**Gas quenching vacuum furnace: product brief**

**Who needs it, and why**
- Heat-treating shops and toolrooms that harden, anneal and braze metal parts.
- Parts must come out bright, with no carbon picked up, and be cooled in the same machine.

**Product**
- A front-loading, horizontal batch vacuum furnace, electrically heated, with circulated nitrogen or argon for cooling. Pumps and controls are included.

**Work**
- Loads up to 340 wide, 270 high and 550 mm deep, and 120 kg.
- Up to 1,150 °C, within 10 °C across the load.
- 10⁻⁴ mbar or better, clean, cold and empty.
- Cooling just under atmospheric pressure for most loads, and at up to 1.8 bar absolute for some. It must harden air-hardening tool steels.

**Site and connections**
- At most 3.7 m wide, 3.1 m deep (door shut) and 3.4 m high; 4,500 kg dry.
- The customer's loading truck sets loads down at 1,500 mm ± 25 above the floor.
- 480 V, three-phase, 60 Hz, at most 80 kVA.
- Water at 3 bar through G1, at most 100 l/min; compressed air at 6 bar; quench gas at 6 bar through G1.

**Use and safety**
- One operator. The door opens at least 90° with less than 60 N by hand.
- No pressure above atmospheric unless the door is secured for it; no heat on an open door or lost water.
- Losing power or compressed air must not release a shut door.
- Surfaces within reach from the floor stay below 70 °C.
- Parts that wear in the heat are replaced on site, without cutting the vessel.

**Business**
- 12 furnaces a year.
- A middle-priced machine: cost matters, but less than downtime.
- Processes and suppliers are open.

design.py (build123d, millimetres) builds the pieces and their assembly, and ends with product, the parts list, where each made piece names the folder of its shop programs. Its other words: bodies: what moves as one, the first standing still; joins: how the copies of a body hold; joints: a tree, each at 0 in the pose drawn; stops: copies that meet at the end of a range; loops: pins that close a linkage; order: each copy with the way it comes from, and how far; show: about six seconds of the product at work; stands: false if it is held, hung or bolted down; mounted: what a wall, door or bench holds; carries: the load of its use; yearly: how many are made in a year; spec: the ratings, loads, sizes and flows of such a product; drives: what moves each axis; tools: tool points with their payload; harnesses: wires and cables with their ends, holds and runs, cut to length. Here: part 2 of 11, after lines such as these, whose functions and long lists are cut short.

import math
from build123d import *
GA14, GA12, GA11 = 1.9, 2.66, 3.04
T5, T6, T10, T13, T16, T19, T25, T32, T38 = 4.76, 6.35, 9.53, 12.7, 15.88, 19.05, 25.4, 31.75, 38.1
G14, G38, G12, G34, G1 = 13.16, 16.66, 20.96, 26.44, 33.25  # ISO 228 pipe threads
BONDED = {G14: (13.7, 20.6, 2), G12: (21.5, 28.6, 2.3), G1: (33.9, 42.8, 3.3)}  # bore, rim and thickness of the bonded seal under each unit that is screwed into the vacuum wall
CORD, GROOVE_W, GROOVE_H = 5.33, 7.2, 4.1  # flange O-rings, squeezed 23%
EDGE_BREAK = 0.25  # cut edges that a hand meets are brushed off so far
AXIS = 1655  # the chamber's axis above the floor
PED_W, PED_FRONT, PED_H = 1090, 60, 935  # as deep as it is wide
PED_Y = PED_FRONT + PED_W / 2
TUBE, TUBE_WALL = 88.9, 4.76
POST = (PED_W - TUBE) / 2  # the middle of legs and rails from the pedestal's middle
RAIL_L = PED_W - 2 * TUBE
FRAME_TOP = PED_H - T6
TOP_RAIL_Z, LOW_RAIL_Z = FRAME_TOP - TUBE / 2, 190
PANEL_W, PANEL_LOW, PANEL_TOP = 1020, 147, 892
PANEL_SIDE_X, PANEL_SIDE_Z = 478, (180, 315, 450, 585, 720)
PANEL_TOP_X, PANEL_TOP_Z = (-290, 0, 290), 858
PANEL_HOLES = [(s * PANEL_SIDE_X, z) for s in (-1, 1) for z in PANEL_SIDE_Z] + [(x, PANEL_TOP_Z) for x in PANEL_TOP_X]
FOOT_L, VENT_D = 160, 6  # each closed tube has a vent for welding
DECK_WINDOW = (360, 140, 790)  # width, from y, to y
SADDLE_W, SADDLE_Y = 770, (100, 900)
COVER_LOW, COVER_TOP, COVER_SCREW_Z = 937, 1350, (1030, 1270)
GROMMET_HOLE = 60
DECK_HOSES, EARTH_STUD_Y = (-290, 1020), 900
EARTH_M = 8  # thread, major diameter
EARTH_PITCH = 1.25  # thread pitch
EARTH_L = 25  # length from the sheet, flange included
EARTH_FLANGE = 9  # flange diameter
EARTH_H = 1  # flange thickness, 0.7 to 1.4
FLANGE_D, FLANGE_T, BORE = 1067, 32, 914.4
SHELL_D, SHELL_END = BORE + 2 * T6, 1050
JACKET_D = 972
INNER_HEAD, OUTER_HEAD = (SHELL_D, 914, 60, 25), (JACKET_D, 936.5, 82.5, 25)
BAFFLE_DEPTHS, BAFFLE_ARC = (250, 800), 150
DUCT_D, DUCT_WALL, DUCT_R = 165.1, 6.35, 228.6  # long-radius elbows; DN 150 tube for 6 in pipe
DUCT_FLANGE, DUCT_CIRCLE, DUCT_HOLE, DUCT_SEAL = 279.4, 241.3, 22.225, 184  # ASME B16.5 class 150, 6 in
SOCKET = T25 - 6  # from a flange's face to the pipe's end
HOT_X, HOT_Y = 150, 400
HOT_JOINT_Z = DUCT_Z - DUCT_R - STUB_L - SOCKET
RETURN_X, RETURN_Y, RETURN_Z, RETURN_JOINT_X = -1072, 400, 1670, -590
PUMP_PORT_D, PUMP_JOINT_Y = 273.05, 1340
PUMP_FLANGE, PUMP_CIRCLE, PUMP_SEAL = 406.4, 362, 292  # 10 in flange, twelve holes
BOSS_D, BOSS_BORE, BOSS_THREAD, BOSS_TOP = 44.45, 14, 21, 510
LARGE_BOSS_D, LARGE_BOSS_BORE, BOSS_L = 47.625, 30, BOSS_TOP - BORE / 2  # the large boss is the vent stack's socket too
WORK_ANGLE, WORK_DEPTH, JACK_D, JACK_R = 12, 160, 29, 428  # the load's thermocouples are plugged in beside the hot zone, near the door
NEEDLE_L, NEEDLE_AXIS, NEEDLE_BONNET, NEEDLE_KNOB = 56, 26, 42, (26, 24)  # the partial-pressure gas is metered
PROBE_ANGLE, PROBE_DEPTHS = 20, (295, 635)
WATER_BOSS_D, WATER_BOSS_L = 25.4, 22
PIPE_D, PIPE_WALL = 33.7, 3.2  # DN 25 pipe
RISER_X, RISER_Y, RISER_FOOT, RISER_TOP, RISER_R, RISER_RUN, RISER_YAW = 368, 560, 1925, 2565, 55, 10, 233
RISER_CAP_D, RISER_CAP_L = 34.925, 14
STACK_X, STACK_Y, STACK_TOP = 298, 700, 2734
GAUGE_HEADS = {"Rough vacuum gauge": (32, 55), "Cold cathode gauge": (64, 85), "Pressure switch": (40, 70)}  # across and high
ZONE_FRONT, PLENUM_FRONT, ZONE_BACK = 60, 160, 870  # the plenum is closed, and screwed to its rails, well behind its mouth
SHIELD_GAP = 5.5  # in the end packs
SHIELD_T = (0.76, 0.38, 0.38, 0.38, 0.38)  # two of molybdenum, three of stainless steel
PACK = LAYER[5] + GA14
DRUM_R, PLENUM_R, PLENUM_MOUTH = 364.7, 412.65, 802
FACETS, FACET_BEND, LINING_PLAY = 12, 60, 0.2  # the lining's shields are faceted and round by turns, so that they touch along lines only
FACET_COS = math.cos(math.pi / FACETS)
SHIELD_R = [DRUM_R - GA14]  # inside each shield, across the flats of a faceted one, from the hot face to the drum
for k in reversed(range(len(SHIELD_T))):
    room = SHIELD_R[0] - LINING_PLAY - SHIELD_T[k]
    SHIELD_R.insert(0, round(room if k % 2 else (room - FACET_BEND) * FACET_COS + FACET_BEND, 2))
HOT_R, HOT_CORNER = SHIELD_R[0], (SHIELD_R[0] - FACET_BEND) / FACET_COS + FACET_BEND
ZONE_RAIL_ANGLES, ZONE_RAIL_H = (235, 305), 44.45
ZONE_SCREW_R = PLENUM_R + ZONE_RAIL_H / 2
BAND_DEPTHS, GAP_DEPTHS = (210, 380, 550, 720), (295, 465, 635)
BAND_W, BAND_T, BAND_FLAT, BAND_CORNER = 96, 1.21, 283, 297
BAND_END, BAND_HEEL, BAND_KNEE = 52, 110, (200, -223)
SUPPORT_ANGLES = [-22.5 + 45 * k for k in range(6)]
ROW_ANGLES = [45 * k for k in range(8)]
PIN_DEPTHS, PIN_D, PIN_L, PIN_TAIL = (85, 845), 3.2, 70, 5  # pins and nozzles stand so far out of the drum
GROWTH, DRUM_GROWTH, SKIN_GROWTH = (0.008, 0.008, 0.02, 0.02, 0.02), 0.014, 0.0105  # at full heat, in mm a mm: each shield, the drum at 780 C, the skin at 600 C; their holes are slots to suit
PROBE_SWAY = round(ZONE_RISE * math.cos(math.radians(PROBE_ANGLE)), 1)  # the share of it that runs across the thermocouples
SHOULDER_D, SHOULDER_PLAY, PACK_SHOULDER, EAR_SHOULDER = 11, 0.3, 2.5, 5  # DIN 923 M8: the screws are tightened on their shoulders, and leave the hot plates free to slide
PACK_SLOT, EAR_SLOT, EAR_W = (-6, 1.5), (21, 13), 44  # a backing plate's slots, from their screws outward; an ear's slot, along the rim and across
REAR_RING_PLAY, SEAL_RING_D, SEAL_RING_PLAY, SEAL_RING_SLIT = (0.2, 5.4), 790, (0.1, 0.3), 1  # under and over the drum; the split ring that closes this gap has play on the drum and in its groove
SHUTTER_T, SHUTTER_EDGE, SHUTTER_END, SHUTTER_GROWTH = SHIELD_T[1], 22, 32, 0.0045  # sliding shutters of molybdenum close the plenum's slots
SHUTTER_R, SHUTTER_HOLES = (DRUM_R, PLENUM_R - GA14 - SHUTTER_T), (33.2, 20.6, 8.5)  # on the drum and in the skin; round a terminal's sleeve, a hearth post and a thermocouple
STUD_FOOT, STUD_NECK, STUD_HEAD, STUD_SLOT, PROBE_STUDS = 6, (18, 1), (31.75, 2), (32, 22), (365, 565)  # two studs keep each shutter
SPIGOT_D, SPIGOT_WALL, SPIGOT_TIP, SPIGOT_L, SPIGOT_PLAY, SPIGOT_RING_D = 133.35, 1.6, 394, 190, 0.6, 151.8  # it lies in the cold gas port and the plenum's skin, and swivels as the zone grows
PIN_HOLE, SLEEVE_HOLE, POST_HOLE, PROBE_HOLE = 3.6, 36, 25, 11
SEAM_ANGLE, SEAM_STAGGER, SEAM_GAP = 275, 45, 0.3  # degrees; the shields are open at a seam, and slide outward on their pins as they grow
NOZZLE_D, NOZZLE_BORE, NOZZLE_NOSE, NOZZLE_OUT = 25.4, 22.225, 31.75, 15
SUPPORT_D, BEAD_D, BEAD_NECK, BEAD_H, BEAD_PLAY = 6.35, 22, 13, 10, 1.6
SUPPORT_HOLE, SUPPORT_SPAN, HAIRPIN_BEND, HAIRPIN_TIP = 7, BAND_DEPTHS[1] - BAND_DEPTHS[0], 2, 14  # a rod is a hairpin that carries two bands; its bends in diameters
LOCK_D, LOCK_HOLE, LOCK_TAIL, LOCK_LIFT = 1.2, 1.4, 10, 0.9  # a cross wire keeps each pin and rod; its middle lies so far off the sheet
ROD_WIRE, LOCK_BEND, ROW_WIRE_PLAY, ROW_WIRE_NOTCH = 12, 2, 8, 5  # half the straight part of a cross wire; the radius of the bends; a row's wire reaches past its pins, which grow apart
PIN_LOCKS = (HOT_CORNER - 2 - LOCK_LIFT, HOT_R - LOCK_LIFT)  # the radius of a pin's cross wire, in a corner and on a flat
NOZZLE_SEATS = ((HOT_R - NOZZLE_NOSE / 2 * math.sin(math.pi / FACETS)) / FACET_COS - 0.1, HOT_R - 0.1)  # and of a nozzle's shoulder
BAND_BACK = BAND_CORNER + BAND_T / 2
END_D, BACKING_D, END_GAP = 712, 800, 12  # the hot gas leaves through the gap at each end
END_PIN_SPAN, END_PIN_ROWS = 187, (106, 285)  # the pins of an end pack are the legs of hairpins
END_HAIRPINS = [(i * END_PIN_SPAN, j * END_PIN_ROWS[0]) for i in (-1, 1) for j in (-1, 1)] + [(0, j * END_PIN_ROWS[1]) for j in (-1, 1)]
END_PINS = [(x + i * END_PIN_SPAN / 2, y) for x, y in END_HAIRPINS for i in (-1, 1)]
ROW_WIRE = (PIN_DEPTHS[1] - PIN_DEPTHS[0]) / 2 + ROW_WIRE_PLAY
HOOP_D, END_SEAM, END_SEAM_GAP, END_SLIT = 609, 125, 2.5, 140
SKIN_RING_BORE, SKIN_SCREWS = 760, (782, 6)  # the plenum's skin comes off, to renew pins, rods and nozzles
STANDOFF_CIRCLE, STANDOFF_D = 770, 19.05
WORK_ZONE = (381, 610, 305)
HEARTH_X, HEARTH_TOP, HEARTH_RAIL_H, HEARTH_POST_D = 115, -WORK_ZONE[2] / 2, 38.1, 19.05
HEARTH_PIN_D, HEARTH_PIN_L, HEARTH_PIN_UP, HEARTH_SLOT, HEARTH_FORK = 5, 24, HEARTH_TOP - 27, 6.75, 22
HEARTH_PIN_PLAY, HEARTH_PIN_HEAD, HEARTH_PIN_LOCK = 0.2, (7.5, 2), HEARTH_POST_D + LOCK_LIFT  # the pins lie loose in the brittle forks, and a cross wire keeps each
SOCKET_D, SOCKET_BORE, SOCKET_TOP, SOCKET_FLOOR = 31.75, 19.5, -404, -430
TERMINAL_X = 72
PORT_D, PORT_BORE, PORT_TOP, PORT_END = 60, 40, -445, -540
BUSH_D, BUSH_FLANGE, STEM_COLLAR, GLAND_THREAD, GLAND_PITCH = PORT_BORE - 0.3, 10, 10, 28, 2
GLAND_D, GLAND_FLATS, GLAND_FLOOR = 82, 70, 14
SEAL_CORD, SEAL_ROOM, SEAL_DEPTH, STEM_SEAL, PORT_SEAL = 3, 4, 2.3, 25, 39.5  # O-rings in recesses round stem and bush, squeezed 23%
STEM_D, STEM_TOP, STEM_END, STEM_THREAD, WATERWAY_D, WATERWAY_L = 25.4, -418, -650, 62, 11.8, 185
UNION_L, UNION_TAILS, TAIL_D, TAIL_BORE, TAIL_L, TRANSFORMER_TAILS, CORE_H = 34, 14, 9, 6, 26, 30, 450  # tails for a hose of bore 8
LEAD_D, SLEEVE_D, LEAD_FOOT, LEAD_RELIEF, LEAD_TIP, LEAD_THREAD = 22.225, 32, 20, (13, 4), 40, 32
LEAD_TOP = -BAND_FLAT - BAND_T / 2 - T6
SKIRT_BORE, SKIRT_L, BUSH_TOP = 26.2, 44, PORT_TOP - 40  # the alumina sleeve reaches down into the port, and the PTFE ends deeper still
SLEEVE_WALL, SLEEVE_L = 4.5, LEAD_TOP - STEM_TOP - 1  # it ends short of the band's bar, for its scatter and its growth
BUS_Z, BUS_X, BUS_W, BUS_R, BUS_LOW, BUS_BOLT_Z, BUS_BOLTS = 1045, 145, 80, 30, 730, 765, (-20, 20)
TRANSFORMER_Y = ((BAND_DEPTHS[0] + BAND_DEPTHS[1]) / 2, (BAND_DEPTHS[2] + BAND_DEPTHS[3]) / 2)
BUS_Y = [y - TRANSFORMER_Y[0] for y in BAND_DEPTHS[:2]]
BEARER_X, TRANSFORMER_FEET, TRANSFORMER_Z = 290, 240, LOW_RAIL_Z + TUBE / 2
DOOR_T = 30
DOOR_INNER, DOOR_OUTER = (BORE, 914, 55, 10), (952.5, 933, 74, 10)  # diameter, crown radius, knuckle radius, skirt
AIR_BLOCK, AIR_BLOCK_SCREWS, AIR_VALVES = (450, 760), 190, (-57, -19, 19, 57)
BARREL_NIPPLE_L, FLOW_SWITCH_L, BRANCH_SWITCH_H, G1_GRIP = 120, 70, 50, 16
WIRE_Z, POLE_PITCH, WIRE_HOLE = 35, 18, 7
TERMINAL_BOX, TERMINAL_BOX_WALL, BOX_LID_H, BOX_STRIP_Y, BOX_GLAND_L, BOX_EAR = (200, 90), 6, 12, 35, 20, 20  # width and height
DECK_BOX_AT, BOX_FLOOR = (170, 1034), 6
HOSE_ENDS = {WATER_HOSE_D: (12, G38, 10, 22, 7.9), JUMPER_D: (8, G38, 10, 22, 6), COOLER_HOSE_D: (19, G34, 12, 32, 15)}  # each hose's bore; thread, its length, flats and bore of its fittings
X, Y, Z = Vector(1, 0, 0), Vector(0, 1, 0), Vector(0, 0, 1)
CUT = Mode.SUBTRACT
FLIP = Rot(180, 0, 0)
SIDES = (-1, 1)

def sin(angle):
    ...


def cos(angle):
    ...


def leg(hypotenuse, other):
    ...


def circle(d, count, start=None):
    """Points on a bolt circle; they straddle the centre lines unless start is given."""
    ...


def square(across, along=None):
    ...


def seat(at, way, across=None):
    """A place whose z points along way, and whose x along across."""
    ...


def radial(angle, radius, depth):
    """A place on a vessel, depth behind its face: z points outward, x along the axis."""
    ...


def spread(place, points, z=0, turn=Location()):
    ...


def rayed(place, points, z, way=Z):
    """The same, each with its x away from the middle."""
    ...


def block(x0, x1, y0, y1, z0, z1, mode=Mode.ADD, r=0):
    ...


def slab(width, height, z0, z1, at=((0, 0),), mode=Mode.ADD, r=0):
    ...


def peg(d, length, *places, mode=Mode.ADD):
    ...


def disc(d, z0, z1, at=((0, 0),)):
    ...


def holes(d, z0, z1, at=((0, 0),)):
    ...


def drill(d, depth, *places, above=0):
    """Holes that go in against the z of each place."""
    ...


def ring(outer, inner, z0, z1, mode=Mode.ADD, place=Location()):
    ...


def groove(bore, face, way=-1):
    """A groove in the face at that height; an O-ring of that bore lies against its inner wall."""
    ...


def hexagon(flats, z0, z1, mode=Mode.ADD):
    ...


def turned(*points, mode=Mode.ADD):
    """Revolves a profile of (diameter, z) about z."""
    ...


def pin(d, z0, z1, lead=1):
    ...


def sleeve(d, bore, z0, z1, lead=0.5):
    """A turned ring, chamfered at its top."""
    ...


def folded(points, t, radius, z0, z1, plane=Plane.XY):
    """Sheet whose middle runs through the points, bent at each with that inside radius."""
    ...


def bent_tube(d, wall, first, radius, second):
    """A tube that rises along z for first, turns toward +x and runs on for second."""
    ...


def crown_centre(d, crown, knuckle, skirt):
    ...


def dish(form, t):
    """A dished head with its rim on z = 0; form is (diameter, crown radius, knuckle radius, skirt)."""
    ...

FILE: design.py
def box_tube(side, wall, z0, z1):
    slab(side, side, z0, z1, r=2 * wall)
    slab(side - 2 * wall, side - 2 * wall, z0, z1, mode=CUT, r=wall)


# ---- Standard parts and plain lengths
def make_hex_bolt(d, length):
    flats, head = {6: (10, 4), 8: (13, 5.3), 10: (16, 6.4), 12: (18, 7.5), 14: (21, 8.8), 16: (24, 10), 20: (30, 12.5)}[d]
    with BuildPart() as bolt:
        hexagon(flats, 0, head)
        disc(d, -length, 0)
    return bolt.part


def make_nut(d, height=None):
    flats, full = {8: (13, 6.8), 10: (16, 8.4), 12: (18, 10.8), 16: (24, 14.8), 20: (30, 18), 24: (36, 21.5)}[d]
    with BuildPart() as nut:
        hexagon(flats, 0, height or full)
        holes(d, 0, full)
    return nut.part


def make_cap_screw(d, length):
    with BuildPart() as screw:
        disc({5: 8.5, 6: 10, 8: 13, 10: 16, 12: 18}[d], 0, d)
        disc(d, -length, 0)
        hexagon({5: 4, 6: 5, 8: 6, 10: 8, 12: 10}[d], d / 2, d, CUT)
    return screw.part


def make_button_screw(d, length):
    across, high, key = {4: (7.6, 2.2, 2.5), 5: (9.5, 2.75, 3), 6: (10.5, 3.3, 4), 8: (14, 4.4, 5)}[d]
    with BuildPart() as screw:
        turned((0, -length), (d, -length), (d, 0), (across, 0), (across, 0.2 * high), (0.8 * across, 0.65 * high), (0.48 * across, high), (0, high))
        hexagon(key, 0.4 * high, high, CUT)
    return screw.part


def make_pan_screw(d, length):
    with BuildPart() as screw:
        turned((0, -length), (d, -length), (d, 0), (1.95 * d, 0), (1.95 * d, 0.35 * d), (1.2 * d, 0.75 * d), (0, 0.75 * d))
        slab(0.9 * d, 0.2 * d, 0.3 * d, d, mode=CUT)
        slab(0.2 * d, 0.9 * d, 0.3 * d, d, mode=CUT)
    return screw.part


def make_shoulder_screw(shoulder):
    """DIN 923 M8; its origin is on the shoulder's end."""
    with BuildPart() as screw:
        turned((0, -11), (8, -11), (8, 0), (SHOULDER_D, 0), (SHOULDER_D, shoulder), (20, shoulder), (20, shoulder + 3.8), (18, shoulder + 4.6), (0, shoulder + 4.6))
        slab(22, 2, shoulder + 2.3, shoulder + 5, mode=CUT)
    return screw.part


def make_wood_screw(d, length):
    with BuildPart() as screw:
        turned((0, -length), (d, 1.2 * d - length), (d, -d / 2), (2 * d, 0), (0, 0))
    return screw.part


def make_set_screw(d, length):
    with BuildPart() as screw:
        pin(d, -length, 0)
        hexagon(d / 2, -d / 2, 0, CUT)
    return screw.part


def make_dowel(d, length):
    with BuildPart() as dowel:
        pin(d, 0, length, d / 10)
    return dowel.part


def make_o_ring(bore, cord=CORD):
    with BuildPart() as seal:
        Torus((bore + cord) / 2, cord / 2)
    return seal.part


def make_bonded_seal(thread):
    """A stainless ring with a rubber lip in its bore, drawn as it sits."""
    bore, rim, t = BONDED[thread]
    return make_tube(rim, (rim - bore) / 2, t)


def on_seal(thread):
    return Pos(0, 0, BONDED[thread][2])


def break_rims(piece):
    """Breaks the outer edges of the lowest and the highest face."""
    faces = piece.faces().filter_by(Plane.XY).sort_by(Axis.Z)
    chamfer(faces[0].outer_wire().edges() + faces[-1].outer_wire().edges(), EDGE_BREAK)


def make_tube(d, wall, length):
    with BuildPart() as tube:
        ring(d, d - 2 * wall, 0, length)
    return tube.part


def make_flat(width, height, t, hole=0, at=()):
    with BuildPart() as flat:
        slab(width, height, 0, t)
        if hole:
            holes(hole, 0, t, at)
    return flat.part


def make_head(form, t, hole=0):
    with BuildPart() as head:
        dish(form, t)
        if hole:
            holes(hole, 0, form[0])
    return head.part


def make_hose_nipple(hose):
    _, thread_d, grip, flats, bore = HOSE_ENDS[hose]
    with BuildPart() as nipple:
        disc(thread_d, -grip, 0)
        hexagon(flats, 0, 8)
        turned((0, 8), (hose + 3, 8), (hose + 3, 30), (hose - 1, 34), (0, 34))  # crimped sleeve
        holes(bore, -grip, 34)
    return nipple.part


def make_hose_elbow(hose):
    _, thread_d, grip, flats, bore = HOSE_ENDS[hose]
    with BuildPart() as elbow:
        disc(thread_d, -grip, 0)
        slab(flats, flats, 0, 25, r=4)
        peg(hose + 3, 34, seat((0, 0, 14), X))  # crimped sleeve
        holes(10, -grip, 20)
        drill(bore, 34, seat((34, 0, 14), X))
    return elbow.part


def make_water_plug():
    with BuildPart() as plug:
        disc(G38, -10, 0)
        disc(22, 0, 3)
        hexagon(17, 3, 10)
    return plug.part


def make_gland(thread, hole):
    with BuildPart() as gland:
        disc(thread, -10, 0)
        hexagon(thread + 5, 0, 7)
        turned((0, 7), (thread + 4, 7), (thread + 4, 24), (hole + 2, 30), (0, 30))
        holes(hole, -10, 30)
    return gland.part


def fitted_gland(mouth, d=24, length=23):
    """The cable gland that a unit comes with."""
    peg(d, length, mouth * FLIP)


def make_lock_nut(thread):
    with BuildPart() as nut:
        hexagon(thread + 6, 0, 5)
        holes(thread, 0, 5)
    return nut.part


# ---- Pedestal
def make_foot():
    with BuildPart() as foot:
        block(-TUBE / 2, TUBE / 2, -TUBE / 2, FOOT_L - TUBE / 2, 0, T10, r=6)
        holes(18, 0, T10, [(0, FOOT_L - TUBE / 2 - 30)])  # anchor
    return foot.part


def make_leg():
    with BuildPart() as post:
        box_tube(TUBE, TUBE_WALL, T10, FRAME_TOP)
        break_rims(post)
        inset = POST - PANEL_SIDE_X
        drill(8, 10, *[seat((-inset, -TUBE / 2, z), -Y) for z in PANEL_SIDE_Z], *[seat((TUBE / 2, inset, z), X) for z in PANEL_SIDE_Z])
    return post.part


def make_rail(hole=0, at=()):
    with BuildPart() as rail:
        box_tube(TUBE, TUBE_WALL, -RAIL_L / 2, RAIL_L / 2)
        if hole:
            drill(hole, 10, *[seat((TUBE / 2, y, z), X) for y, z in at])
    return rail.part


def make_top_rail():
    return make_rail(8, [(TOP_RAIL_Z - PANEL_TOP_Z, x) for x in PANEL_TOP_X])


def make_low_rail():
    return make_rail(VENT_D, [(0, 0)])


def make_bearer():
    return make_rail(10, [(0, y + s * TRANSFORMER_FEET / 2 - PED_Y) for y in TRANSFORMER_Y for s in SIDES])


def make_deck():
    wide, near, far = DECK_WINDOW
    with BuildPart() as deck:
        slab(PED_W - 10, PED_W - 10, 0, T6, r=6)
        block(-wide / 2, wide / 2, near - PED_Y, far - PED_Y, 0, T6, CUT, r=20)
        holes(6, 0, T6, [(AIR_BLOCK[0], AIR_BLOCK[1] + s * AIR_BLOCK_SCREWS / 2 - PED_Y) for s in SIDES])
        holes(6, 0, T6, [(DECK_BOX_AT[0], DECK_BOX_AT[1] + y - PED_Y) for y, _ in box_screws("Deck box")])
        holes(GROMMET_HOLE, 0, T6, [(DECK_HOSES[0], DECK_HOSES[1] - PED_Y)])
        break_rims(deck)
    return deck.part


def make_panel():
    with BuildPart() as panel:
        block(-PANEL_W / 2, PANEL_W / 2, PANEL_LOW, PANEL_TOP, 0, GA12, r=3)
        holes(10, 0, GA12, PANEL_HOLES)
        break_rims(panel)
    return panel.part


def make_saddle():
    with BuildPart() as saddle:
        block(-SADDLE_W / 2, SADDLE_W / 2, PED_H - AXIS, COVER_TOP - AXIS, -T19, 0)
        holes(JACKET_D, -T19, 0)
        drill(8, 22, *[seat((s * SADDLE_W / 2, z - AXIS, -T19 / 2), X * s) for s in SIDES for z in COVER_SCREW_Z])
    return saddle.part


def make_saddle_cover():
    half = (SADDLE_Y[1] - SADDLE_Y[0] + T19) / 2
    with BuildPart() as cover:
        block(-half, half, COVER_LOW, COVER_TOP, 0, GA12, r=3)
        holes(9, 0, GA12, COVER_HOLES)
        break_rims(cover)
    return cover.part


def make_grommet(hole, t):
    with BuildPart() as grommet:
        turned((hole - 8, -3), (hole + 8, -3), (hole + 8, 0), (hole, 0), (hole, t), (hole + 8, t), (hole + 8, t + 3), (hole - 8, t + 3))
    return grommet.part


def make_earth_stud():
    up = (Align.CENTER, Align.CENTER, Align.MIN)
    with BuildPart() as stud:
        Cylinder(EARTH_FLANGE / 2, EARTH_H, align=up)
        chamfer(stud.edges().group_by(Axis.Z)[-1], 0.25 * EARTH_H)
        Cylinder(EARTH_M / 2 - 0.33 * EARTH_PITCH, 2, align=up)  # plain neck, where the rolled thread runs out
        with Locations((0, 0, 2)):
            Cylinder(EARTH_M / 2, EARTH_L - 2, align=up)  # the thread, at its major diameter
        chamfer(stud.edges().group_by(Axis.Z)[-1], 0.6 * EARTH_PITCH)
    return stud.part


# ---- Chamber
def port_openings():
    """The openings that go through both shell and jacket."""
    peg(DUCT_D, 600, seat((HOT_X, 0, -HOT_Y), Y), seat((0, RETURN_Z - AXIS, -RETURN_Y), -X), mode=CUT)
    peg(PORT_D, 600, *[seat((x, 0, -y), -Y) for x, y in TERMINALS], mode=CUT)
    peg(PIPE_D, 600, seat((STACK_X, 0, -STACK_Y), Y), mode=CUT)
    drill(BOSS_D, 70, *BOSSES)
    drill(LARGE_BOSS_D, 70, WORK_BOSS)


def make_chamber_flange():
    with BuildPart() as flange:
        turned((BORE, -FLANGE_T), (FLANGE_D - 3, -FLANGE_T), (FLANGE_D, 1.5 - FLANGE_T), (FLANGE_D, -1.5), (FLANGE_D - 3, 0), (BORE + 8, 0), (BORE, -4))
        holes(20, -FLANGE_T, 0, DOOR_BOLTS)
    return flange.part


def make_chamber_shell():
    with BuildPart() as shell:
        ring(SHELL_D, BORE, -SHELL_END, -FLANGE_T)
        port_openings()
    return shell.part


def make_water_jacket():
    with BuildPart() as jacket:
        ring(JACKET_D, JACKET_D - 2 * T5, -SHELL_END, -FLANGE_T)
        port_openings()
        peg(PIPE_D, 600, seat((RISER_X, 0, -RISER_Y), Y), mode=CUT)
        drill(WATER_BOSS_D, 30, JACKET_BOSS, CROWN_BOSS)
    return jacket.part


def make_inner_rear_head():
    return make_head(INNER_HEAD, T6, PUMP_PORT_D)


def make_outer_rear_head():
    return make_head(OUTER_HEAD, T5, PUMP_PORT_D)


def make_jacket_baffle():
    with BuildPart() as baffle:
        with BuildSketch(Plane.XZ):
            with Locations((SHELL_D / 2, 0)):
                Rectangle(17, T5, align=(Align.MIN, Align.MIN))
        revolve(axis=Axis.Z, revolution_arc=BAFFLE_ARC)
    return baffle.part


def make_nozzle(d, wall, offset, end, vessel):
    """A pipe along y, offset from the axis of a vessel along z, and coped to that diameter."""
    with BuildPart() as pipe:
        ring(d, d - 2 * wall, 0, end, place=seat((offset, 0, 0), Y, X))
        holes(vessel, -d, d)
    return pipe.part


def make_hot_gas_port():
    return make_nozzle(DUCT_D, DUCT_WALL, HOT_X, HOT_JOINT_Z - SOCKET - AXIS, BORE)


def make_cold_gas_port():
    return make_nozzle(DUCT_D, DUCT_WALL, RETURN_Z - AXIS, -RETURN_JOINT_X - SOCKET, BORE)


def make_vent_stack():
    return make_nozzle(PIPE_D, PIPE_WALL, STACK_X, STACK_TOP - AXIS, BORE)


def make_water_riser():
    with BuildPart() as riser:
        bent_tube(PIPE_D, PIPE_WALL, RISER_TOP - RISER_R - RISER_FOOT, RISER_R, RISER_RUN)
        peg(JACKET_D - 2 * T5, 100, RISER.inverse() * seat((0, RISER_Y - 50, AXIS), Y), mode=CUT)
    return riser.part


def make_riser_cap():
    with BuildPart() as cap:
        sleeve(RISER_CAP_D, G38, 0, RISER_CAP_L, 1)
    return cap.part


def make_pipe_flange(d, pipe, wall, bolts, hole, seal=0):
    """A socket-weld flange with its face on z = 0 and its back at +z."""
    with BuildPart() as flange:
        turned((pipe - 2 * wall, 0), (d - 3, 0), (d, 1.5), (d, T25 - 1.5), (d - 3, T25), (pipe + 0.6, T25), (pipe + 0.6, SOCKET), (pipe - 2 * wall, SOCKET))
        holes(hole, 0, T25, bolts)
        if seal:
            groove(seal, 0, 1)
    return flange.part


def make_duct_flange():
    return make_pipe_flange(DUCT_FLANGE, DUCT_D, DUCT_WALL, DUCT_BOLTS, DUCT_HOLE)


def make_grooved_flange():
    return make_pipe_flange(DUCT_FLANGE, DUCT_D, DUCT_WALL, DUCT_BOLTS, DUCT_HOLE, DUCT_SEAL)


def make_pump_port():
    return make_tube(PUMP_PORT_D, T6, 105)


def make_pump_port_flange():
    return make_pipe_flange(PUMP_FLANGE, PUMP_PORT_D, T6, PUMP_BOLTS, 20, PUMP_SEAL)


def make_boss(d, bore, thread):
    with BuildPart() as boss:
        sleeve(d, bore, -BOSS_L, 0, 1)
        holes(thread, -BOSS_THREAD, 0)  # ISO 1179 port, faced for a bonded seal
    return boss.part


def make_port_boss():
    return make_boss(BOSS_D, BOSS_BORE, G12)


def make_feedthrough_boss():
    return make_boss(LARGE_BOSS_D, LARGE_BOSS_BORE, G1)


def make_water_boss():
    with BuildPart() as boss:
        sleeve(WATER_BOSS_D, G38, -WATER_BOSS_L, 0)
    return boss.part


def make_lifting_lug():
    with BuildPart() as lug:
        with BuildSketch(Plane.XZ) as outline:
            Rectangle(110, 58, align=(Align.CENTER, Align.MIN))
            fillet(outline.vertices().group_by(Axis.Y)[-1], 30)
            with Locations((0, 28)):
                SlotOverall(80, 30, mode=CUT)
        extrude(amount=T13 / 2, both=True)
    return lug.part


def make_zone_rail():
    with BuildPart() as rail:
        slab(ZONE_RAIL_H, T19, PLENUM_FRONT + T5 - ZONE_BACK, 0)
        holes(8, -22, 0)
    return rail.part


def make_hearth_socket():
    with BuildPart() as socket:
        drill_from = seat((HEARTH_X, SOCKET_TOP, 0), Y)
        peg(SOCKET_D, 60, drill_from * FLIP)
        Cylinder(BORE / 2, 100, mode=Mode.INTERSECT)
        drill(SOCKET_BORE, SOCKET_TOP - SOCKET_FLOOR, drill_from)
    return socket.part


def make_junction_pad():
    return make_flat(box_length("Junction box") + 2 * BOX_EAR, 50.8, T13, 6, box_screws("Junction box"))


def make_relief_valve():
    with BuildPart() as valve:
        disc(G1, -G1_GRIP - 2, 0)
        hexagon(46, 0, 14)
        turned((0, 14), (34, 14), (34, 122), (24, 135), (0, 135))
        holes(22, -G1_GRIP - 2, 30)
    return valve.part


def gauge_socket(name):
    d, high = GAUGE_HEADS[name]
    return seat((d / 2 + 12, 0, high + 14), X, Y)


def make_vacuum_gauge(name):
    d, high = GAUGE_HEADS[name]
    with BuildPart() as gauge:
        disc(G12, -14, 0)
        hexagon(27, 0, 10)
        disc(18, 10, 30)
        pin(d, 30, 30 + high, 3)
        fitted_gland(gauge_socket(name), 12, 16)  # IEC 61076-2-101 M12 socket
        holes(10, -14, 25)
    return gauge.part


def make_gas_valve():
    with BuildPart() as valve:
        disc(G12, -14, 0)
        slab(36, 36, 0, 66, r=5)
        peg(40, 58, seat((18, 0, 33), X))
        fitted_gland(GAS_VALVE_ENTRY, 12)
        holes(12, -14, 25)
        holes(G12, 50, 66)
    return valve.part


def make_metering_valve():
    """Its needle lets through what the pumps take at 0.1 to 1 mbar."""
    with BuildPart() as valve:
        disc(G12, -14, 0)
        hexagon(30, 0, NEEDLE_L)
        peg(18, NEEDLE_BONNET, NEEDLE_KNOB_AT * FLIP)
        holes(4, -14, NEEDLE_L)
        holes(G12, NEEDLE_L - 15, NEEDLE_L)
    return valve.part


def make_metering_knob():
    d, high = NEEDLE_KNOB
    with BuildPart() as knob:
        pin(d, 0, high, 2)
        holes(3, 6, high, circle(d + 1, 12))
    return knob.part


def make_work_feedthrough():
    """Six pairs, with miniature jacks inside and outside; two of them go on to the recorder."""
    inner = JACK_R - BOSS_TOP - BONDED[G1][2]
    with BuildPart() as feedthrough:
        disc(JACK_D, inner, 0)
        disc(G1, -G1_GRIP - 2, 0)
        hexagon(46, 0, 14)
        slab(56, 56, 14, 54, r=5)
        fitted_gland(WORK_ENTRY, 12, 14)
        slab(12, 3, 46, 54, [(x, y) for x in (-13, 13) for y in (-16, 0, 16)], CUT)
        for z in (4, 13, 22):
            slab(16, 3, inner + z - 1.5, inner + z + 1.5, [(JACK_D / 2, s * 5) for s in SIDES], CUT)
    return feedthrough.part


def make_thermocouple():
    with BuildPart() as probe:
        disc(8, BAND_FLAT - 15 - BOSS_TOP, 0)
        disc(G12, -14, 0)
        hexagon(27, 0, 14)
        turned((0, 14), (14, 14), (14, 45), (52, 55), (52, 92), (36, 100), (0, 100))
        fitted_gland(PROBE_ENTRY, 16)
    return probe.part


# ---- Hot zone
def growth_slots(d, places, growth, drift=0, sway=0):
    """Holes drawn out along the axis, for a sheet's growth from its middle and for its drift past what stands in the cold wall; sway widens them downward."""
    slots = []
    for place in places:
        depth = -place.position.Z
        play, shift = round(growth * abs(depth - GAP_DEPTHS[1]), 1), round(drift * (depth - PLENUM_FRONT), 1)
        with BuildSketch(Plane(place * Pos(shift / 2, sway / 2, 4))) as slot:
            if sway:
                RectangleRounded(d + 2 * play + shift, d + sway, d / 2)
            else:
                SlotOverall(d + 2 * play + shift, d) if play + shift else Circle(d / 2)
        slots += slot.sketch.faces()
    extrude(slots, HOT_R - DRUM_R - 12, mode=CUT)


def upright_angle(x, radius):
    """Where something that stands upright at x passes a sheet of that radius."""
    return 270 + math.degrees(math.asin(x / radius))


def on_facet(angle, flats):
    """The radius of a faceted shield at that angle."""
    return flats / cos(angle % (360 / FACETS) - 180 / FACETS)


def zone_openings(radius, growth=0, drift=DRUM_GROWTH, faceted=False):
    """The openings where terminals, hearth posts and thermocouples pass a sheet of that radius."""
    def passed(x):
        return math.hypot(x, (radius - abs(x) * sin(180 / FACETS)) / FACET_COS) if faceted else radius

    for d, uprights in ((SLEEVE_HOLE, TERMINALS), (POST_HOLE, HEARTH_POSTS)):
        growth_slots(d, [radial(upright_angle(x, passed(x)), passed(x), y) for x, y in uprights], growth, drift)
    growth_slots(PROBE_HOLE, [radial(PROBE_ANGLE, on_facet(PROBE_ANGLE, radius) if faceted else radius, y) for y in PROBE_DEPTHS], growth, drift, PROBE_SWAY)


def hairpin_slots(hole, span, d, places):
    """The legs of a hairpin pass a plate in slots, which leave room for its bends and for the plate's growth."""
    reach = HAIRPIN_BEND * d + 2
    for place in places:
        with BuildSketch(Plane(place * Pos(0, 0, 1))) as slots:
            with Locations(*[(s * (span - reach) / 2, 0) for s in SIDES]):
                SlotCenterToCenter(reach, hole)
        extrude(slots.sketch, -GA14 - 2, mode=CUT)


def round_sheet(radius, t, seam, gap=0):
    with BuildSketch(Plane.XZ.rotated((0, 0, seam))) as section:
        with Locations((radius, -ZONE_BACK)):
            Rectangle(t, ZONE_BACK - ZONE_FRONT, align=Align.MIN)
    revolve(section.sketch, Axis.Z, 360 - gap)


def faceted_sheet(flats, t, seam, gap):
    """It has a corner at the top, and is open at a seam in one of its flats."""
    pitch, middle = 360 / FACETS, flats + t / 2
    ends = [(on_facet(a, middle) * cos(a), on_facet(a, middle) * sin(a)) for a in (seam, seam - gap)]
    folded([ends[0], *circle(2 * middle / FACET_COS, FACETS, math.ceil(seam / pitch) * pitch), ends[1]], t, FACET_BEND, -ZONE_BACK, -ZONE_FRONT)


def make_shield(k):
    faceted = k % 2 == 0
    with BuildPart() as shield:
        (faceted_sheet if faceted else round_sheet)(SHIELD_R[k], SHIELD_T[k], SEAM_ANGLE + k * SEAM_STAGGER, SEAM_GAP)
        zone_openings(SHIELD_R[k], GROWTH[k], faceted=faceted)
        for d, places in ((PIN_HOLE, SHIELD_PINS), (SUPPORT_HOLE, SUPPORTS), (NOZZLE_D + 0.6, NOZZLES)):
            growth_slots(d, places, GROWTH[k])
    return shield.part


def make_hot_face_shield():
    return make_shield(0)


def make_second_shield():
    return make_shield(1)


def make_third_shield():
    return make_shield(2)


def make_fourth_shield():
    return make_shield(3)


def make_fifth_shield():
    return make_shield(4)


def make_support_drum():
    with BuildPart() as drum:
        round_sheet(DRUM_R - GA14, GA14, SEAM_ANGLE + len(SHIELD_T) * SEAM_STAGGER)
        zone_openings(DRUM_R - GA14)
        for d, places in ((PIN_HOLE, SHIELD_PINS), (NOZZLE_D + 0.6, NOZZLES), (STUD_FOOT + 0.1, DRUM_STUDS)):
            drill(d, 3, *places, above=1)
        hairpin_slots(SUPPORT_HOLE, SUPPORT_SPAN, SUPPORT_D, SUPPORT_RODS)
    return drum.part


def gas_inlet(d, radius):
    """The opening for the level spigot, with its edge square to the sheet."""
    low, high = (math.asin((RETURN_Z - AXIS + s * d / 2) / radius) for s in SIDES)
    sections = []
    for r in (radius - 20, radius + 10):
        with BuildSketch(Plane(radial(180 - math.degrees(low + high) / 2, r, RETURN_Y))) as section:
            Circle(d / 2)
            scale(by=(1, 2 * r * math.tan((high - low) / 2) / d, 1), about=(0, 0, 0))
        sections += section.sketch.faces()
    loft(sections, ruled=True, mode=CUT)


def make_plenum_skin():
    with BuildPart() as skin:
        ring(2 * PLENUM_R, 2 * (PLENUM_R - GA14), T5 - ZONE_BACK, -PLENUM_FRONT - T5, place=Rot(0, 0, 90))
        zone_openings(PLENUM_R, drift=SKIN_GROWTH)
        gas_inlet(SPIGOT_D + SPIGOT_PLAY, PLENUM_R - GA14)
        drill(STUD_FOOT + 0.1, 3, *SKIN_STUDS, above=1)
    return skin.part

def make_plenum_rear_ring():
    """The drum's end lies in its bore, and has room to grow sideways and upward."""
    under, over = REAR_RING_PLAY
    with BuildPart() as rear:
        disc(2 * PLENUM_R, 0, T5)
        holes(2 * DRUM_R + under + over, 0, T5, [(0, (over - under) / 2)])
    return rear.part


def make_plenum_seal_ring():
    """Split like a piston ring, it grows with the drum; the gas presses it on the rear ring."""
    with BuildPart() as seal:
        ring(SEAL_RING_D, 2 * (DRUM_R + SEAL_RING_PLAY[0]), 0, GA14)
        block(-SEAL_RING_SLIT / 2, SEAL_RING_SLIT / 2, -SEAL_RING_D, 0, 0, GA14, CUT)
    return seal.part


def shutter_lines(radius):
    """On a sheet of that radius: the angle from the bottom to midway between terminals and hearth posts, and from there to each."""
    near, far = (upright_angle(x, radius) - 270 for x in (TERMINAL_X, HEARTH_X))
    return (far + near) / 2, (far - near) / 2


def make_shutter(radius, rows, studs, sway=0):
    """It stays with what passes through it; the plenum slides beneath, and the gas presses it on. A row is an angle, a hole's size and its depths."""
    half, (_, _, depths) = rows[-1][0] + math.degrees(SHUTTER_EDGE / radius), rows[0]
    with BuildPart() as shutter:
        with BuildSketch(Plane.XZ.rotated((0, 0, -half))):
            with Locations((radius, -depths[-1] - SHUTTER_END)):
                Rectangle(SHUTTER_T, depths[-1] - depths[0] + 2 * SHUTTER_END, align=Align.MIN)
        revolve(axis=Axis.Z, revolution_arc=2 * half)
        for angle, d, row in rows:
            growth_slots(d, [radial(angle, radius, y - SHUTTER_GROWTH * (y - GAP_DEPTHS[1]) / 2) for y in row], SHUTTER_GROWTH / 2)  # drawn out toward the middle
        for y in studs:
            with BuildSketch(Plane(radial(rows[-1][0], radius + 2, y))) as slot:
                RectangleRounded(STUD_SLOT[0], STUD_SLOT[1] + sway, STUD_NECK[0] / 2)
            extrude(slot.sketch, -4, mode=CUT)
    return shutter.part


def make_bottom_shutter(radius):
    _, apart = shutter_lines(radius)
    return make_shutter(radius, [(-apart, SHUTTER_HOLES[0], BAND_DEPTHS), (apart, SHUTTER_HOLES[1], GAP_DEPTHS)], BAND_DEPTHS[::3])


def make_drum_shutter():
    return make_bottom_shutter(SHUTTER_R[0])


def make_skin_shutter():
    return make_bottom_shutter(SHUTTER_R[1])


def make_probe_shutter():
    return make_shutter(SHUTTER_R[1], [(0, SHUTTER_HOLES[2], PROBE_DEPTHS)], PROBE_STUDS, PROBE_SWAY)


def make_shutter_stud():
    (neck, low), (head, high) = STUD_NECK, STUD_HEAD
    with BuildPart() as stud:
        turned((0, -GA14), (STUD_FOOT, -GA14), (STUD_FOOT, 0), (neck, 0), (neck, low), (head, low), (head, low + high), (0, low + high))
    return stud.part


def make_gas_spigot():
    return make_tube(SPIGOT_D, SPIGOT_WALL, SPIGOT_L)


def make_spigot_ring():
    """One bears on the plenum's skin, one guides the spigot's far end, and one in the duct's mouth keeps it in."""
    return make_tube(SPIGOT_RING_D, (SPIGOT_RING_D - SPIGOT_D - 0.2) / 2, GA11)


def make_skin_ring():
    with BuildPart() as ledge:
        ring(2 * (PLENUM_R - GA14), SKIN_RING_BORE, 0, T6)
        holes(8, 0, T6, circle(*SKIN_SCREWS))
    return ledge.part


def make_plenum_front_ring():
    with BuildPart() as front:
        ring(2 * PLENUM_R, 2 * DRUM_R, 0, T5)
        with BuildSketch():
            with Locations(*[Rot(0, 0, a) * Pos(ZONE_SCREW_R - 12, 0) for a in ZONE_RAIL_ANGLES]):
                RectangleRounded(52, EAR_W, 6)
        extrude(amount=T5)
        with BuildSketch():
            with Locations(*[Rot(0, 0, a) * Pos(ZONE_SCREW_R, 0) for a in ZONE_RAIL_ANGLES]):
                SlotOverall(*EAR_SLOT, rotation=90)  # the ears ride up along the rim as the zone grows
        extrude(amount=T5, mode=CUT)
        holes(9, 0, T5, circle(*SKIN_SCREWS))
        holes(ROW_WIRE_NOTCH, 0, T5, circle(2 * DRUM_R, len(ROW_ANGLES), 0))
    return front.part


def make_plenum_collar():
    """It carries the plenum's outside on to the mouth of the hot zone, and shades the chamber's wall from the gas that leaves there."""
    return make_tube(2 * PLENUM_R, GA14, PLENUM_FRONT - ZONE_FRONT - T5)


def make_plenum_rim():
    return make_tube(2 * PLENUM_R, PLENUM_R - PLENUM_MOUTH / 2, T5)


def make_wired_hairpin(d, span, lock):
    """Its back lies on z = 0; each leg has a hole for a cross wire, so far down."""
    tip, back = -lock - HAIRPIN_TIP, d / 2
    with BuildPart() as hairpin:
        with BuildLine(Plane.XZ) as path:
            FilletPolyline((-span / 2, tip), (-span / 2, back), (span / 2, back), (span / 2, tip), radius=HAIRPIN_BEND * d)
        with BuildSketch(Plane((-span / 2, 0, tip))):
            Circle(d / 2)
        sweep(path=path.wire())
        drill(LOCK_HOLE, 2 * d, *[seat((s * span / 2, d, -lock), Y) for s in SIDES])
    return hairpin.part


def make_shield_pin():
    """The row's wire passes its tail outside the drum; the cross wire takes one hole in a corner of the lining, the other on a flat."""
    with BuildPart() as wired:
        pin(PIN_D, PIN_TAIL - PIN_L, PIN_TAIL, 0.5)
        drill(LOCK_HOLE, 2 * PIN_D, seat((PIN_D, 0, LOCK_LIFT), X), *[seat((0, PIN_D, r - DRUM_R), Y) for r in PIN_LOCKS])
    return wired.part


def make_end_pin():
    return make_wired_hairpin(PIN_D, END_PIN_SPAN, PACK + LOCK_LIFT)


def make_gas_nozzle():
    """Its nose bears on the hot face; the row's wire takes one hole if that is in a corner, the other if on a flat."""
    tail = round(DRUM_R + PIN_TAIL - HOT_R)
    with BuildPart() as nozzle:
        turned((NOZZLE_BORE, -NOZZLE_OUT), (NOZZLE_NOSE, -NOZZLE_OUT), (NOZZLE_NOSE, 0), (NOZZLE_D, 0), (NOZZLE_D, tail - 0.5), (NOZZLE_D - 1, tail), (NOZZLE_BORE, tail))
        drill(LOCK_HOLE, 2 * NOZZLE_D, *[seat((NOZZLE_D, 0, DRUM_R + LOCK_LIFT - r), X) for r in NOZZLE_SEATS])
    return nozzle.part


def make_support_rod():
    return make_wired_hairpin(SUPPORT_D, SUPPORT_SPAN, ROD_LOCK)


def make_lock_wire():
    """It is pushed through the cross hole, and its ends are then bent back past the rod."""
    half, r = ROD_WIRE, LOCK_BEND
    with BuildPart() as wire:
        with BuildLine() as path:
            Line((0, -half), (0, half))
            for s in SIDES:
                JernArc((0, s * half), (0, s), r, -180)
                Line((2 * s * r, s * half), (2 * s * r, -s * LOCK_TAIL))
        with BuildSketch(Plane((-2 * r, LOCK_TAIL, 0), z_dir=Y)):
            Circle(LOCK_D / 2)
        sweep(path=path.wire())
    return wire.part


def make_nozzle_wire():
    """It runs along the outside of the drum, through the two pins and three nozzles of a row; its ends are bent back past the pins."""
    half, r, tail = ROW_WIRE, LOCK_BEND, ROW_WIRE_PLAY + LOCK_TAIL
    with BuildPart() as wire:
        with BuildLine() as path:
            Line((-half, 0), (half, 0))
            for s in SIDES:
                JernArc((s * half, 0), (s, 0), r, s * 180)
                Line((s * half, 2 * r), (s * (half - tail), 2 * r))
        with BuildSketch(Plane((tail - half, 2 * r, 0), z_dir=X)):
            Circle(LOCK_D / 2)
        sweep(path=path.wire())
    return wire.part


def make_spacer_hoop():
    with BuildPart() as hoop:
        with BuildSketch(Plane.XZ):
            with Locations((HOOP_D / 2, 0)):
                Circle(SHIELD_GAP / 2)
        revolve(axis=Axis.Z)
    return hoop.part


def slot_length(k, place):
    return PIN_HOLE + round(2 * GROWTH[k] * place.position.length, 1)


def pin_slots(k, pins):
    """They point to the middle, so that a sheet can grow and still stays centred."""
    with BuildSketch() as slots:
        for place in rayed(Pos(), pins, 0):
            with Locations(place):
                SlotOverall(slot_length(k, place), PIN_HOLE)
    extrude(slots.sketch, SHIELD_T[k], mode=CUT)


def make_end_shield(k):
    with BuildPart() as shield:
        disc(END_D, 0, SHIELD_T[k])
        pin_slots(k, END_PINS)
    return shield.part


def make_second_end_shield():
    return make_end_shield(1)


def make_steel_end_shield():
    return make_end_shield(2)


def make_end_face_middle():
    """The hot face of an end pack is three strips side by side."""
    edge = END_SEAM - END_SEAM_GAP / 2
    with BuildPart() as strip:
        add(make_end_shield(0))
        block(-edge, edge, -END_D, END_D, 0, SHIELD_T[0], Mode.INTERSECT)
    return strip.part


def make_end_face_side():
    """It hangs on two pins, which start at the outer ends of their slots."""
    pins, growth = [(x, y) for x, y in END_PINS if x > END_SEAM], round(2 * GROWTH[0] * END_PIN_ROWS[0], 1)
    with BuildPart() as strip:
        disc(END_D, 0, SHIELD_T[0])
        block(END_SEAM + END_SEAM_GAP / 2, END_D, -END_D, END_D, 0, SHIELD_T[0], Mode.INTERSECT)
        with BuildSketch(), Locations(*[(x, y - math.copysign(growth / 2, y)) for x, y in pins]):
            SlotCenterToCenter(growth, PIN_HOLE, rotation=90)
        extrude(amount=SHIELD_T[0], mode=CUT)
        slab(2 * END_SLIT, 2, 0, SHIELD_T[0], [(END_SEAM, y) for _, y in pins], CUT)  # slits against buckling
    return strip.part


def make_backing_plate():
    with BuildPart() as plate:
        disc(BACKING_D, -GA14, 0)
        hairpin_slots(PIN_HOLE, END_PIN_SPAN, PIN_D, spread(Pos(), END_HAIRPINS))
        with BuildSketch():
            with Locations(*[place * Pos(sum(PACK_SLOT) / 2, 0) for place in rayed(Pos(), STANDOFFS, 0)]):
                SlotCenterToCenter(PACK_SLOT[1] - PACK_SLOT[0], SHOULDER_D + SHOULDER_PLAY)  # they point to the middle, so that the plate grows and stays centred
        extrude(amount=-GA14, mode=CUT)
    return plate.part


def make_rear_standoff():
    with BuildPart() as standoff:
        disc(STANDOFF_D, GA14 - END_GAP - PACK, 0)
        holes(8, -22, 0)
    return standoff.part


def make_door_standoff():
    _, crown, _, _ = DOOR_INNER
    centre = DOOR_T + crown_centre(*DOOR_INNER) - DOOR_PACK_Z
    with BuildPart() as standoff:
        disc(STANDOFF_D, 0, 150)
        normal = Vector(STANDOFF_CIRCLE / 2, 0, leg(crown - T6, STANDOFF_CIRCLE / 2))
        split(bisect_by=Plane((0, 0, centre + normal.Z - 0.08), z_dir=normal), keep=Keep.BOTTOM)  # mitred to the head
        holes(8, 0, 22)
    return standoff.part


def make_heating_band():
    half = (BAND_FLAT / cos(22.5) - BAND_CORNER) * cos(22.5) / sin(22.5)
    right = [(BAND_END, -BAND_FLAT), (BAND_HEEL, -BAND_FLAT), BAND_KNEE]
    right += [(BAND_CORNER * cos(a) - s * half * sin(a), BAND_CORNER * sin(a) + s * half * cos(a)) for a in SUPPORT_ANGLES[:3] for s in SIDES]
    with BuildPart() as band:
        folded(right + [(-x, y) for x, y in reversed(right)], BAND_T, 12, -BAND_W / 2, BAND_W / 2)
        drill(BEAD_NECK + 1, 10, *[radial(a, BAND_CORNER + 5, 0) for a in SUPPORT_ANGLES])
        drill(11, 10, *[seat((s * TERMINAL_X, 5 - BAND_FLAT, 0), Y) for s in SIDES])
    return band.part


def make_support_sleeve():
    """It stands a little aslant on its flat of the hot face."""
    slant = SUPPORT_ANGLES[1] - 180 / FACETS
    return make_tube(BEAD_D, (BEAD_D - SUPPORT_HOLE) / 2, round((HOT_R - BEAD_D / 2 * sin(slant)) / cos(slant) - 0.3 - BAND_BACK, 1))


def make_support_bead():
    with BuildPart() as bead:
        turned((7, 0), (BEAD_NECK, 0), (BEAD_NECK, -BEAD_PLAY), (BEAD_D, -BEAD_PLAY), (BEAD_D, -BEAD_PLAY - BEAD_H), (7, -BEAD_PLAY - BEAD_H))
    return bead.part


def make_band_bar():
    return make_flat(25.4, BAND_W, T6, 11, [(0, 0)])


def make_hearth_post():
    rail = HEARTH_TOP - HEARTH_RAIL_H - SOCKET_FLOOR
    with BuildPart() as post:
        pin(HEARTH_POST_D, 0, rail + HEARTH_FORK)
        slab(HEARTH_SLOT, 30, rail, rail + HEARTH_FORK, mode=CUT)
        drill(HEARTH_PIN_D, 30, seat((15, 0, HEARTH_PIN_UP - SOCKET_FLOOR), X))
    return post.part


def make_hearth_rail():
    with BuildPart() as rail:
        block(-WORK_ZONE[1] / 2, WORK_ZONE[1] / 2, -HEARTH_RAIL_H, 0, -T6 / 2, T6 / 2, r=4)
        with BuildSketch():
            with Locations(*[(y - GAP_DEPTHS[1], HEARTH_PIN_UP - HEARTH_TOP) for y in GAP_DEPTHS[::2]]):
                SlotOverall(11, 5.5)  # room to grow
        extrude(amount=T6, both=True, mode=CUT)
        holes(5.5, -T6, T6, [(0, HEARTH_PIN_UP - HEARTH_TOP)])
    return rail.part


def make_hearth_pin():
    d, (head, high) = HEARTH_PIN_D - HEARTH_PIN_PLAY, HEARTH_PIN_HEAD
    with BuildPart() as wired:
        turned((0, -high), (head - 1, -high), (head, 0.5 - high), (head, 0), (d, 0), (d, HEARTH_PIN_L - 0.5), (d - 1, HEARTH_PIN_L), (0, HEARTH_PIN_L))
        drill(LOCK_HOLE, 2 * d, seat((0, d, HEARTH_PIN_LOCK), Y))
    return wired.part


# ---- Power terminals; z is the height from the chamber's axis
def make_power_port():
    with BuildPart() as port:
        turned((PORT_BORE, PORT_END), (PORT_D - 3, PORT_END), (PORT_D, PORT_END + 1.5), (PORT_D, PORT_TOP), (PORT_BORE, PORT_TOP))
        holes(BUSH_D + 2 * SEAL_ROOM, PORT_END, PORT_END + SEAL_DEPTH)
    return port.part


def make_terminal_bush():
    low, top, bore = PORT_END - BUSH_FLANGE, BUSH_TOP, STEM_D + 0.2
    with BuildPart() as bush:
        turned((bore, low), (56, low), (56, PORT_END), (BUSH_D, PORT_END), (BUSH_D, top - 2), (BUSH_D - 2, top), (bore, top))
        holes(STEM_D + 2 * SEAL_ROOM, low, low + SEAL_DEPTH)
    return bush.part


def make_terminal_stem():
    top, neck = PORT_END - BUSH_FLANGE, STEM_END + STEM_THREAD + 6
    with BuildPart() as stem:
        turned((0, STEM_END), (20, STEM_END), (24, STEM_END + 2), (24, neck), (STEM_D, neck + 1), (STEM_D, top - STEM_COLLAR),
               (53, top - STEM_COLLAR), (53, top), (STEM_D, top), (STEM_D, STEM_TOP - 1), (STEM_D - 0.6, STEM_TOP), (0, STEM_TOP))
        holes(16, STEM_TOP - LEAD_FOOT - 6, STEM_TOP)
        holes(WATERWAY_D, STEM_END, STEM_END + WATERWAY_L)
        holes(G14, STEM_END, STEM_END + 14)
    return stem.part


def make_gland_nut():
    floor, top = PORT_END - BUSH_FLANGE - STEM_COLLAR, PORT_END + 22
    with BuildPart() as nut:
        pin(GLAND_D, floor - GLAND_FLOOR, top, 2)
        holes(PORT_D - 1.1 * GLAND_PITCH, floor, top)
        holes(PORT_D, top - GLAND_THREAD, top)
        holes(STEM_D + 0.6, floor - GLAND_FLOOR, floor)
        slab(20, GLAND_D, floor - GLAND_FLOOR, floor, [(s * (GLAND_FLATS + 20) / 2, 0) for s in SIDES], CUT)  # spanner flats
    return nut.part


def make_terminal_post():
    low, tip, (neck, relief) = STEM_TOP - LEAD_FOOT, LEAD_TOP + LEAD_TIP, LEAD_RELIEF
    with BuildPart() as post:
        turned((0, low), (neck, low), (16, low + 1.5), (16, STEM_TOP - relief), (neck, STEM_TOP - relief), (neck, STEM_TOP), (LEAD_D, STEM_TOP), (LEAD_D, LEAD_TOP),
               (10, LEAD_TOP), (10, tip - 1), (8, tip), (0, tip))
    return post.part


def make_terminal_sleeve(allowance=0):
    """It stands on the cooled stem; its skirt shades the bush below from heat and metal vapour."""
    with BuildPart() as insulator:
        ring(SLEEVE_D, SLEEVE_D - 2 * SLEEVE_WALL, -SKIRT_L, SLEEVE_L + allowance)
        holes(SKIRT_BORE, -SKIRT_L, 0)
    return insulator.part


def make_water_union():
    """The water goes up the dip tube and comes back round it."""
    tails = [(s * UNION_TAILS, 0) for s in SIDES]
    with BuildPart() as union:
        disc(G14, -11, 0)
        slab(2 * UNION_TAILS + 18, 24, 0, UNION_L, r=3)
        disc(TAIL_D, UNION_L, UNION_L + TAIL_L, tails)
        holes(10, -11, 13)
        block(0, UNION_TAILS + 4, -4, 4, 5, 13, CUT)
        disc(7, 7 - WATERWAY_L, 13)
        holes(6, 7 - WATERWAY_L, 28)
        block(-UNION_TAILS - 4, 4, -4, 4, 20, 28, CUT)
        for tail, z in zip(tails, (28, 13)):
            holes(TAIL_BORE, z, UNION_L + TAIL_L, [tail])
    return union.part


def make_bus_link():
    """A stack of copper foils, welded solid at its ends only; it takes up what the stem and the transformer are out of true."""
    with BuildPart() as bus:
        folded([(TERMINAL_X - 32, BUS_Z), (BUS_X, BUS_Z), (BUS_X, BUS_LOW)], T10, BUS_R, -BUS_W / 2, BUS_W / 2, Plane.XZ)
        holes(26, BUS_Z - T10, BUS_Z + T10, [(TERMINAL_X, 0)])
        drill(14, 2 * T10, *[seat((BUS_X + T10, y, BUS_BOLT_Z), X) for y in BUS_BOLTS])
    return bus.part


def make_transformer():
    """Main and teaser in Scott connection: each feeds one band, and together they load the three lines alike."""
    tails = [(s * TRANSFORMER_TAILS, 0) for s in SIDES]
    with BuildPart() as transformer:
        slab(2 * BEARER_X + 60, TRANSFORMER_FEET + 50, 0, 8)
        holes(12, 0, 8, square(2 * BEARER_X, TRANSFORMER_FEET))
        slab(520, 140, 8, CORE_H)  # core
        disc(TAIL_D, CORE_H, CORE_H + TAIL_L, tails)  # ends of the cooling coil
        holes(TAIL_BORE, CORE_H - 30, CORE_H + TAIL_L, tails)
        slab(2 * TRANSFORMER_TAILS + 8, 8, CORE_H - 38, CORE_H - 30, mode=CUT)
        block(250, 290, -40, 40, 380, 425)  # terminal block
        screw_terminals(425, *poles(TRANSFORMER_ENTRY, 4, POLE_PITCH))
        block(-290, -250, -20, 20, 380, 425)  # the same for the control winding
        screw_terminals(425, *poles(WINDING_ENTRY, 2, POLE_PITCH))
        slab(250, 260, 95, 365, [(s * 135, 0) for s in SIDES], r=45)  # power and control windings
        slab(T19, BUS_W, 365, BUS_BOLT_Z + 30 - TRANSFORMER_Z, [(s * (BUS_X - (T10 + T19) / 2), y) for s in SIDES for y in BUS_Y])
        drill(12, T19, *TRANSFORMER_TAPS)
    return transformer.part


# ---- Door
def on_crown(x, y, lift=0):
    """A place on the door's dome, with z along its normal."""
    crown = DOOR_OUTER[1]
    normal = Vector(x, y, leg(crown, math.hypot(x, y))) / crown
    return seat(Vector(0, 0, DOOR_T + crown_centre(*DOOR_OUTER)) + normal * (crown + lift), normal, Y.cross(normal))


def on_knuckle(form, rim, angle, tilt, lift=0):
    d, _, knuckle, skirt = form
    normal = Vector(cos(tilt), 0, sin(tilt))
    return Rot(0, 0, angle) * seat(Vector(d / 2 - knuckle, 0, rim + skirt) + normal * (knuckle + lift), normal, Y)
